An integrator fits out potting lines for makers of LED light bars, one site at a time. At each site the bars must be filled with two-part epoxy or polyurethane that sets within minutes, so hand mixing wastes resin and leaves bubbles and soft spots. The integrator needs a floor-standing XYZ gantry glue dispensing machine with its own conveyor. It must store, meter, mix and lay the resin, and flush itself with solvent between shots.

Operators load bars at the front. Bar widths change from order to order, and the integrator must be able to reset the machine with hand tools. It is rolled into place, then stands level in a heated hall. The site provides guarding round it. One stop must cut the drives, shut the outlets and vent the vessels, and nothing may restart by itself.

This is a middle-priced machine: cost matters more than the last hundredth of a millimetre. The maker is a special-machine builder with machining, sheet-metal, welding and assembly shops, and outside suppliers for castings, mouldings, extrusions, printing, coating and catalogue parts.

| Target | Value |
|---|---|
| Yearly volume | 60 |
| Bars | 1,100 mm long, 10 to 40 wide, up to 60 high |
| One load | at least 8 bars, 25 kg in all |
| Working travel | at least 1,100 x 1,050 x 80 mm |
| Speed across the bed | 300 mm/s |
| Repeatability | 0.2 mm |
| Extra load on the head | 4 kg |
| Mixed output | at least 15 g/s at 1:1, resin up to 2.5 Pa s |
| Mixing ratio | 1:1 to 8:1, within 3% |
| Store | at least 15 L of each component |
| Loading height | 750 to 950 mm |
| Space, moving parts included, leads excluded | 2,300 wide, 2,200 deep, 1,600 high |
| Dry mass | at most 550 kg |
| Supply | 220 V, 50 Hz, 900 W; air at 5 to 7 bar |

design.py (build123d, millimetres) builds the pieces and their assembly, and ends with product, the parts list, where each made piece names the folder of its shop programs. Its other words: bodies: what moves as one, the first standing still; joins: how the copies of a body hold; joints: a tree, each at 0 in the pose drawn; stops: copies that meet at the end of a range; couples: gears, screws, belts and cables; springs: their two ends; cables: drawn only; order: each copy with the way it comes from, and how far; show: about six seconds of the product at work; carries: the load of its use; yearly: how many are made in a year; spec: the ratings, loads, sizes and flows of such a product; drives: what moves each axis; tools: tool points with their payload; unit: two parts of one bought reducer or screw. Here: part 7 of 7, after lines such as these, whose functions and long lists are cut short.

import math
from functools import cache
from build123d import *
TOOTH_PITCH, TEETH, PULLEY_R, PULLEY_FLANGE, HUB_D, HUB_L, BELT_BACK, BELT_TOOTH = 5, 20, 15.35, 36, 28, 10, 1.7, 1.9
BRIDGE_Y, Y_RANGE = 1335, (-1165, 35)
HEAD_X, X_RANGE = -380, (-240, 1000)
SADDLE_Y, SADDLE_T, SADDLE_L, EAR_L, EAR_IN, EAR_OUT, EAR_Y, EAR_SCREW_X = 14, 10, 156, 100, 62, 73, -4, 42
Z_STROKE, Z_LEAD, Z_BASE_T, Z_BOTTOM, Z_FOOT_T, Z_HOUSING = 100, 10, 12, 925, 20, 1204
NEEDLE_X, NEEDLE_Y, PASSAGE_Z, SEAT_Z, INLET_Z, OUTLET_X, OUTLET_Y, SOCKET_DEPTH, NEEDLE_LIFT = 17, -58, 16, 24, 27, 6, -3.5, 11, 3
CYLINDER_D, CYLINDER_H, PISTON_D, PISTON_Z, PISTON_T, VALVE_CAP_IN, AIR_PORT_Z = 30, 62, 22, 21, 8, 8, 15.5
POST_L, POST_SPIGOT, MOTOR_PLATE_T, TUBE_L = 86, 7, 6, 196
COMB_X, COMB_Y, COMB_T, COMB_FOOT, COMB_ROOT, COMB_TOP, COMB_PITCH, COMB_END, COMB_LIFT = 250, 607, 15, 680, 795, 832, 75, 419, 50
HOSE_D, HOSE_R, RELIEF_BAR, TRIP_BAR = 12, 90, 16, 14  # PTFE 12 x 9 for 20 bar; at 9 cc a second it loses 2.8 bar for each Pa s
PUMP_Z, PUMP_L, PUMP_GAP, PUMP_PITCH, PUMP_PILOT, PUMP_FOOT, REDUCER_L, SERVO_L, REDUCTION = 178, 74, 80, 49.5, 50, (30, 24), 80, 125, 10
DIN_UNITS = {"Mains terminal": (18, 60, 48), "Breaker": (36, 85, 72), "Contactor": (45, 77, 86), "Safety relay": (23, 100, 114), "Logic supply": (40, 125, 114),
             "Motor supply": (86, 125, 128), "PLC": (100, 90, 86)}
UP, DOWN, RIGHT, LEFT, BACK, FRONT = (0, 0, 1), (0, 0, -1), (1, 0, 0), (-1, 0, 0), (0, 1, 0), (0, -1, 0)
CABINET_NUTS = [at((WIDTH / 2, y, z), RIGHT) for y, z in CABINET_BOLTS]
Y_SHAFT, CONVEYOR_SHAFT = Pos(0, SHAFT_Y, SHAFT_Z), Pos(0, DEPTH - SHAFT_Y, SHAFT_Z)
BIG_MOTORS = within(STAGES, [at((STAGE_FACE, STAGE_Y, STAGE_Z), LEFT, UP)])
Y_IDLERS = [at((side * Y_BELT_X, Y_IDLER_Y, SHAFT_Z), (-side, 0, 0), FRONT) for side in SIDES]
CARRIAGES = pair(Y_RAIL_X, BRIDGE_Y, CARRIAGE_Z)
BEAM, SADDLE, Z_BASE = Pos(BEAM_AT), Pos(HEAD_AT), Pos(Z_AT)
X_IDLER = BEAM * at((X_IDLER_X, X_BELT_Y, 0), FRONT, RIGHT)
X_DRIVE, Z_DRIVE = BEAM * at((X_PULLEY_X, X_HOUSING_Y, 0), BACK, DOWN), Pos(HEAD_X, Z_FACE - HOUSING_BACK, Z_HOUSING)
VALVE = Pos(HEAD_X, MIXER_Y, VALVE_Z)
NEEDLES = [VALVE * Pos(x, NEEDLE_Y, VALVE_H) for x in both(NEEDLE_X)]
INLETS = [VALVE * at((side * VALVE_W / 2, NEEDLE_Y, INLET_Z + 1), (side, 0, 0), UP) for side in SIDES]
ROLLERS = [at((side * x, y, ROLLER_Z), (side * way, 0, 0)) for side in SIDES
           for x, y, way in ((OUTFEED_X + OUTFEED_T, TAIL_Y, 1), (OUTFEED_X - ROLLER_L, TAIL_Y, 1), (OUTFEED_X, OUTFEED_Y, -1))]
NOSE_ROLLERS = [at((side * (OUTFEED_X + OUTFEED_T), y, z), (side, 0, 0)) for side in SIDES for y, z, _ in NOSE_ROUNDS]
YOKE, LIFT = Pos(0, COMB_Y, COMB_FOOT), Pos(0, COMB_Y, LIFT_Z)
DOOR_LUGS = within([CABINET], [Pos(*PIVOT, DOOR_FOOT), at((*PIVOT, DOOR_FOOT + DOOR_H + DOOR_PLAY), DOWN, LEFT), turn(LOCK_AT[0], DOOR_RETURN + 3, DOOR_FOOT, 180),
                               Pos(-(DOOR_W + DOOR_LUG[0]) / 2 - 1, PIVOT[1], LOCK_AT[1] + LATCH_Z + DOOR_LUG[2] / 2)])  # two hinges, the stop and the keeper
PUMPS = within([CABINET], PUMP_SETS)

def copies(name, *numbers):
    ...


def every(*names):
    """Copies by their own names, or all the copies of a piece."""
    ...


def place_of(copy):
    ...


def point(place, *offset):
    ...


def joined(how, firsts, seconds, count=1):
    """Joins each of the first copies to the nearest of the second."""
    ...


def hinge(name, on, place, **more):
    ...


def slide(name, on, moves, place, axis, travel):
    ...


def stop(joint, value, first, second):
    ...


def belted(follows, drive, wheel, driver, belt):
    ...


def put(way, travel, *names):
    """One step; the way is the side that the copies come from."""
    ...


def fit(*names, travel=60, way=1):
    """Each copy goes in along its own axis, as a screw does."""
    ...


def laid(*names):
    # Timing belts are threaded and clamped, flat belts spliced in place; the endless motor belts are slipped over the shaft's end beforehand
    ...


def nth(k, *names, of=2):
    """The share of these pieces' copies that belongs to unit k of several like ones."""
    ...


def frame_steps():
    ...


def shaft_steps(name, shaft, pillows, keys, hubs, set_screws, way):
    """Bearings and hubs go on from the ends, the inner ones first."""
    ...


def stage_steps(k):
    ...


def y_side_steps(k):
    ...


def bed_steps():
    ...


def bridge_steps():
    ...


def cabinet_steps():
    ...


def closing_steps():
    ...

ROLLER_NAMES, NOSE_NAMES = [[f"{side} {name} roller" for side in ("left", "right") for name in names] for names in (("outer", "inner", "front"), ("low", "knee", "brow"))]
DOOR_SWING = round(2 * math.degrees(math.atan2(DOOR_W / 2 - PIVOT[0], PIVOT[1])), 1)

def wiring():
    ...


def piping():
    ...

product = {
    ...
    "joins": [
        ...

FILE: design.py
        *joined("weld", every("Stool"), copies("Cross rail", 3, 4)),
        *joined("weld", every("Gusset"), every("Stool")),
        *joined("weld", every("Gusset"), copies("Cross rail", 3, 4)),
        *joined("weld", every("Jack lug", "Guide seat"), every("Top rail")),
        *joined("weld", every("Cabinet floor", "Deck"), every("Outer wall", "Inner wall"), 2),
        *joined("weld", every("Inner wall", "Door lug"), every("Outer wall")),
        *joined("weld", every("Bulkhead"), every("Outer wall", "Inner wall", "Cabinet floor"), 3),  # its top edge is caulked to the deck
        *joined("weld", every("Earth stud"), every("Door")),
        *joined("weld", every("Foot boss"), every("Cabinet floor")),
        *joined("weld", every("Console", "Console side"), every("Deck")),
        *joined("weld", every("Console side"), every("Console")),
        *joined("weld", every("Plate nut"), every("Electrical plate")),
        *joined("weld", every("Hood front", "Hood back"), every("Hood")),
        *joined("weld", every("Tank cone", "Tank flange", "Tank ring"), every("Tank shell")),
        *joined("weld", every("Tank outlet"), every("Tank cone")),
        *joined("weld", every("Long neck"), every("Tank lid")),
        *joined("weld", every("Hopper"), every("Short neck")),
        *joined("weld", every("Solvent shell", "Short neck-4"), every("Solvent lid")),
        *joined("weld", every("Solvent bottom"), every("Solvent shell")),
        *joined("magnet", every("Catch"), every("Front panel")),
        *joined("crimp", copies("Rivet nut", 1, 2), every("Top rail")),
        *[[f"Rivet nut-{k + 3}", f"Side rail-{2 + 2 * (k % 2)}", "crimp"] for k in range(len(CABINET_NUTS))],
        *joined("press", every("Inlet lever"), every("Inlet valve")),  # it is screwed to the stem, and turns with it
        *joined("press", every("Beam dowel"), every("Beam")),
        *joined("press", every("Foot outer ring"), every("Z foot")),
        *joined("press", every("Foot inner ring"), every("Ball screw")),  # a light j5 fit, drawn line to line
        *joined("press", every("Mixer outer ring", "Lip seal", "Valve seat"), every("Valve body")),
        *joined("press", every("Mixer inner ring"), every("Mixer shaft")),  # with retaining compound
        *joined("snap", every("Mixing element"), every("Mixer shaft")),
        *[[f"Coupling-{k + 1}", shaft, "clamp"] for k, ends in enumerate((("X shaft", "X motor shaft"), ("Ball screw", "Z motor shaft"),
            ("Mixer shaft", "Mixer motor shaft"))) for shaft in every(*ends)],
        *joined("clamp", every("Pump shaft", "Reducer output"), every("Pump coupling")),
        *joined("clamp", every("Reducer input"), every("Servo shaft")),
        # Screen, buttons and lock are held by their own clamps, ring nuts and back plate behind the sheet
        *joined("snap", every("Screen", "Selector", "Halt button", "Start button"), every("Fascia")),
        *joined("snap", every("Emergency stop"), every("Console")),
        *joined("snap", every("Lock"), every("Door")),
        *joined("clamp", every(*DIN_UNITS), every("Mounting rail")),
        *joined("snap", every("Bed grommet"), every("Bed")),
        *joined("snap", every("Side grommet"), every("Inner wall")),
        *joined("snap", every("Deck grommet"), every("Deck")),
        *joined("snap", every("Cable entry"), every("Bulkhead")),
        *joined("glue", every("Plate seal"), every("Bulkhead")),
        *joined("rests", every("Pendant"), every("Holster")),
    ],
    "joints": [
        slide("Y", "base", "bridge", CARRIAGES[1], BACK, Y_RANGE),
        slide("X", "bridge", "carriage", SADDLE * Pos(0, SADDLE_Y + SADDLE_T, 0), RIGHT, X_RANGE),
        slide("Z", "carriage", "head", place_of("Z block-1"), UP, (-Z_STROKE, 0)),
        hinge("cross shaft", "base", Y_SHAFT * Rot(0, 90, 0)),
        hinge("Y rotor", "base", BIG_MOTORS[0]),
        hinge("left Y idler", "base", Y_IDLERS[0]),
        hinge("right Y idler", "base", Y_IDLERS[1]),
        hinge("X rotor", "bridge", X_DRIVE),
        hinge("X idler", "bridge", X_IDLER),
        hinge("Z rotor", "carriage", Z_DRIVE),
        hinge("mixer", "head", VALVE),
        *[slide(f"valve {side}", "head", f"needle {side}", place, UP, (0, NEEDLE_LIFT)) for side, place in zip("AB", NEEDLES)],
        *[hinge(f"pump {side}{part}", "base", place) for side, place in zip("AB", PUMPS) for part in ("", " rotor")],
        hinge("conveyor", "base", CONVEYOR_SHAFT * Rot(0, -90, 0)),
        hinge("conveyor rotor", "base", BIG_MOTORS[1]),
        *[hinge(name, "base", place) for name, place in zip(ROLLER_NAMES + NOSE_NAMES, ROLLERS + NOSE_ROLLERS)],
        slide("lift", "base", "combs", LIFT, UP, (0, COMB_LIFT)),
        hinge("door", "base", DOOR_LUGS[0], range=[0, DOOR_SWING], after={"latch": 90}, holds_by=["Latch-1", "Door lug-4"]),
        hinge("latch", "door", place_of("Latch-1") * Rot(90, 0, 0), range=[0, 90], holds_by=["Lock-1", "Latch-1"]),
    ],
    "stops": [
        stop("Y", Y_RANGE[0], "Bumper-3", "Y stop-3"), stop("Y", Y_RANGE[1], "Bumper-4", "Y stop-4"),
        stop("X", X_RANGE[0], "Saddle-1", "Buffer-1"), stop("X", X_RANGE[1], "Saddle-1", "Buffer-2"),
        stop("Z", -Z_STROKE, "Buffer-3", "Z foot-1"), stop("Z", 0, "Buffer-4", "Drive housing-2"),
        *[stop(f"valve {side}", lift, f"Needle-{k}", other) for k, side in ((1, "A"), (2, "B")) for lift,
          other in ((0, f"Valve seat-{k}"), (NEEDLE_LIFT, f"Valve cap-{k}"))],
        stop("door", 0, "Door-1", "Door pin-3"), stop("door", DOOR_SWING, "Door-1", "Outer wall-1"),
    ],
    "couples": [
        {**belted("cross shaft", "Y", "Y pulley-2", "Y clamp-2", "Y belt-2"), "ratio": -360 / (TEETH * TOOTH_PITCH)},
        belted("Y rotor", "cross shaft", "Motor pulley-1", "Shaft pulley-1", "Motor belt-1"),
        belted("left Y idler", "cross shaft", "Y idler-1", "Y pulley-1", "Y belt-1"),
        belted("right Y idler", "cross shaft", "Y idler-2", "Y pulley-2", "Y belt-2"),
        {**belted("X rotor", "X", "X pulley-1", "X clamp-1", "X belt-1"), "ratio": 360 / (TEETH * TOOTH_PITCH)},
        belted("X idler", "X rotor", "X idler-1", "X pulley-1", "X belt-1"),
        {"follows": "Z rotor", "drive": "Z", "ratio": -360 / Z_LEAD, "between": ["Ball screw-1", "Ball nut-1"], "unit": True},
        *[{"follows": f"pump {side} rotor", "drive": f"pump {side}", "ratio": REDUCTION, "between": [f"Reducer input-{k}", f"Reducer output-{k}"], "unit": True} for k,
          side in ((1, "A"), (2, "B"))],
        belted("conveyor rotor", "conveyor", "Motor pulley-2", "Shaft pulley-2", "Motor belt-2"),
        *[belted(name, "conveyor", f"Roller-{k + 1}", f"Drum-{k // 3 + 1}", f"{'Short' if k % 3 else 'Long'} belt-{k // 3 + 1}") for k, name in enumerate(ROLLER_NAMES)],
        *[belted(name, "conveyor", f"Nose roller-{k + 1}", f"Drum-{k // 3 + 1}", f"Long belt-{k // 3 + 1}") for k, name in enumerate(NOSE_NAMES)],
    ],
    "springs": [{"copy": f"Valve spring-{k + 1}", "from": [f"needle {side}", point(NEEDLES[k], 0, 0, PISTON_Z + PISTON_T)],
                 "to": ["head", point(NEEDLES[k], 0, 0, CYLINDER_H - VALVE_CAP_IN)]} for k, side in enumerate("AB")],
    "drives": [
        {"joint": "Y", "by": ["Big motor-1", "Big motor shaft-1"], "rated": 140, "peak": 260, "speed": 300},
        {"joint": "X", "by": ["X motor-1", "X motor shaft-1"], "rated": 60, "peak": 110, "speed": 300},
        {"joint": "Z", "by": ["Z motor-1", "Z motor shaft-1"], "rated": 220, "peak": 600, "speed": 180, "brake": True},
        {"joint": "mixer", "by": ["Mixer motor-1", "Mixer motor shaft-1"], "rated": 0.6, "peak": 2.2, "speed": 5400},
        *[{"joint": f"valve {side}", "by": [f"Valve cylinder-{k}", f"Needle-{k}"], "rated": 120, "peak": 170, "speed": 60} for k, side in ((1, "A"), (2, "B"))],
        *[{"joint": f"pump {side}", "by": [f"Servo-{k}", f"Servo shaft-{k}"], "rated": 10, "peak": 25, "speed": speed} for k, side,
          speed in ((1, "A", 360), (2, "B", 810))],
        {"joint": "conveyor", "by": ["Big motor-2", "Big motor shaft-2"], "rated": 2.2, "peak": 4.2, "speed": 500},
        {"joint": "lift", "by": ["Lift body-1", "Lift ram-1"], "rated": 900, "peak": 1300, "speed": 100},
    ],
    # The payload is what the head plate may carry besides the valve; nothing hangs on the nozzle
    "tools": [{"on": "Mixing tube-1", "at": point(VALVE, 0, 0, SOCKET_DEPTH - TUBE_L), "payload_kg": 4}],
    # Mains 220 V 10 A: cord -> terminal block -> breaker -> logic supply, and through the contactor -> motor supply and both servo drivers
    # Earth: terminal block -> earth bar; from it a core each to plate, cabinet, frame, door, both supplies and both servo drivers
    # 48 V 10 A, motor supply: stepper drivers 1 to 5 (5.6 A peak each) -> conveyor, Y, X, Z and mixer motors, a four-core cable each; the first three close their loops by encoder cables
    # 220 V 2 x 2.8 A: servo drivers 1 and 2 -> pump servos A and B, a power cable and an encoder cable each
    # 24 V 5 A, logic supply: PLC, controller, safety relay, screen, pendant, fan and sensors; through the safety relay, the valve driver board and the dump valve
    # Valve driver board: outputs 1 to 7 -> valve A, valve B, purge, tanks, solvent (pot and shut-off valve together), combs up, combs down; output 8 -> Z brake, in the Z motor's cable
    # Controller: step and direction to all drivers, and their ready and alarm signals back; inputs from the three home switches, the safety relay and the pendant
    # PLC: inputs from selector, buttons, safety relay, work sensors, fence sensor, both pressure switches, the lift's reed switches and floats; serial line to the screen
    # Emergency stop: two channels -> safety relay -> contactor coil, board and dump valve; the drives lose power, the brake closes, the springs shut both needles,
    #   the solvent valve shuts, all three vessels vent, and the lift's closed centre holds the combs where they are; PLC and controller drop their outputs
    # Restart: the relay closes only when the start button's second contact is pressed and let go, with the contactor's mirror contact shut; the brake opens once
    #   the Z driver is ready, and the axes home before a program runs
    # Air 6 bar, through the dump valve: valves 1 and 2 lift the needles, 3 purges the mixer, 4 puts 0.5 bar on both tanks, 5 on the solvent pot (each vents at rest), 6 moves the combs
    # Fluids: at 14 bar a pump's switch stops both pumps, at 16 its relief valve returns the flow to the suction; hoses and seals bear 20 bar and more
    # Each shot ends with the pumps turning back a little, which draws the drop in before the needles shut
    # The conveyor runs only with the combs down; it stops each bar at the fence sensor and steps on by the combs' pitch, and stops when a bar reaches the work sensors
    "cables": wiring() + piping(),
    # Cut edges of large sheets that no program breaks are left square here, and need deburring by hand before the coat
    # Screws of drives, guides and rollers get medium thread locker, pipe threads and plugs a sealant
    # Screws that only hold a cover, catch or case are tapped in its sheet or tube wall, about three pitches deep
    "order": [
        *frame_steps(),
        *shaft_steps("cross shaft set", "Cross shaft", (2, 1, 3), (1, 2, 3), ["Shaft pulley-1", *copies("Y pulley")], copies("Pulley set screw", 1, 2, 3), FRONT),
        *shaft_steps("conveyor shaft set", "Conveyor shaft", (4, 5), (4, 5, 6), ["Shaft pulley-2", *copies("Drum")], ["Pulley set screw-4", "Drum set screw"], BACK),
        *fit("Pillow screw"), *stage_steps(1), *stage_steps(2), *fit("Bracket washer", "Bracket screw", travel=20), *laid("Motor belt"),
        *put(UP, 200, "Belt guard"), *fit("Belt guard screw"), *put(DOWN, 60, "Motor lid"), *fit("Motor lid screw"),
        *y_side_steps(1), *y_side_steps(2), *fit("Bumper", "Y stop", "Bumper screw", "Home switch-1", *nth(1, "Home switch screw", of=3)),
        *bed_steps(), *bridge_steps(), *cabinet_steps(), *closing_steps(),
    ],
    "show": [
        {"move": {"conveyor": 540, "Y": -440, "X": 150}, "seconds": 1.7},
        {"move": {"lift": COMB_LIFT, "Z": -80}, "seconds": 0.6},
        {"move": {"valve A": NEEDLE_LIFT, "valve B": NEEDLE_LIFT, "mixer": 360}, "seconds": 0.2},
        {"move": {"X": 610, "pump A": 400, "pump B": 800, "mixer": 2520}, "seconds": 1.7, "steady": True},
        {"move": {"pump A": 380, "pump B": 760}, "seconds": 0.2},
        {"move": {"valve A": 0, "valve B": 0, "Z": -50}, "seconds": 0.3},
        {"move": {"Y": -440 - 3 * COMB_PITCH, "mixer": 3240}, "seconds": 0.9},
        {"move": {"valve A": NEEDLE_LIFT, "valve B": NEEDLE_LIFT, "Z": -80}, "seconds": 0.3},
        {"move": {"X": 150, "pump A": 800, "pump B": 1600, "mixer": 5400}, "seconds": 1.7, "steady": True},
        {"move": {"pump A": 780, "pump B": 1560}, "seconds": 0.2},
        {"move": {"valve A": 0, "valve B": 0, "Z": 0, "lift": 0}, "seconds": 0.6},
        {"move": {"conveyor": 1080, "Y": 0, "X": 0}, "seconds": 2.2},
    ],
    "carries": [{"on": ["Table-1"], "newtons": 800}],
    "spec": {"grams": 450000, "volts": 220, "watts": 900,
             "flows": [{"of": fluid, "bar": RELIEF_BAR, "in": point(inlet, 22, 0, 16), "out": point(VALVE, 0, 0, SOCKET_DEPTH - TUBE_L + 3),
                        "open": {f"valve {side}": NEEDLE_LIFT}, "shut": {f"valve {side}": 0}, "bore": 2}
                       for side, fluid, inlet in zip("AB", ("resin", "hardener"), INLETS)]},
}
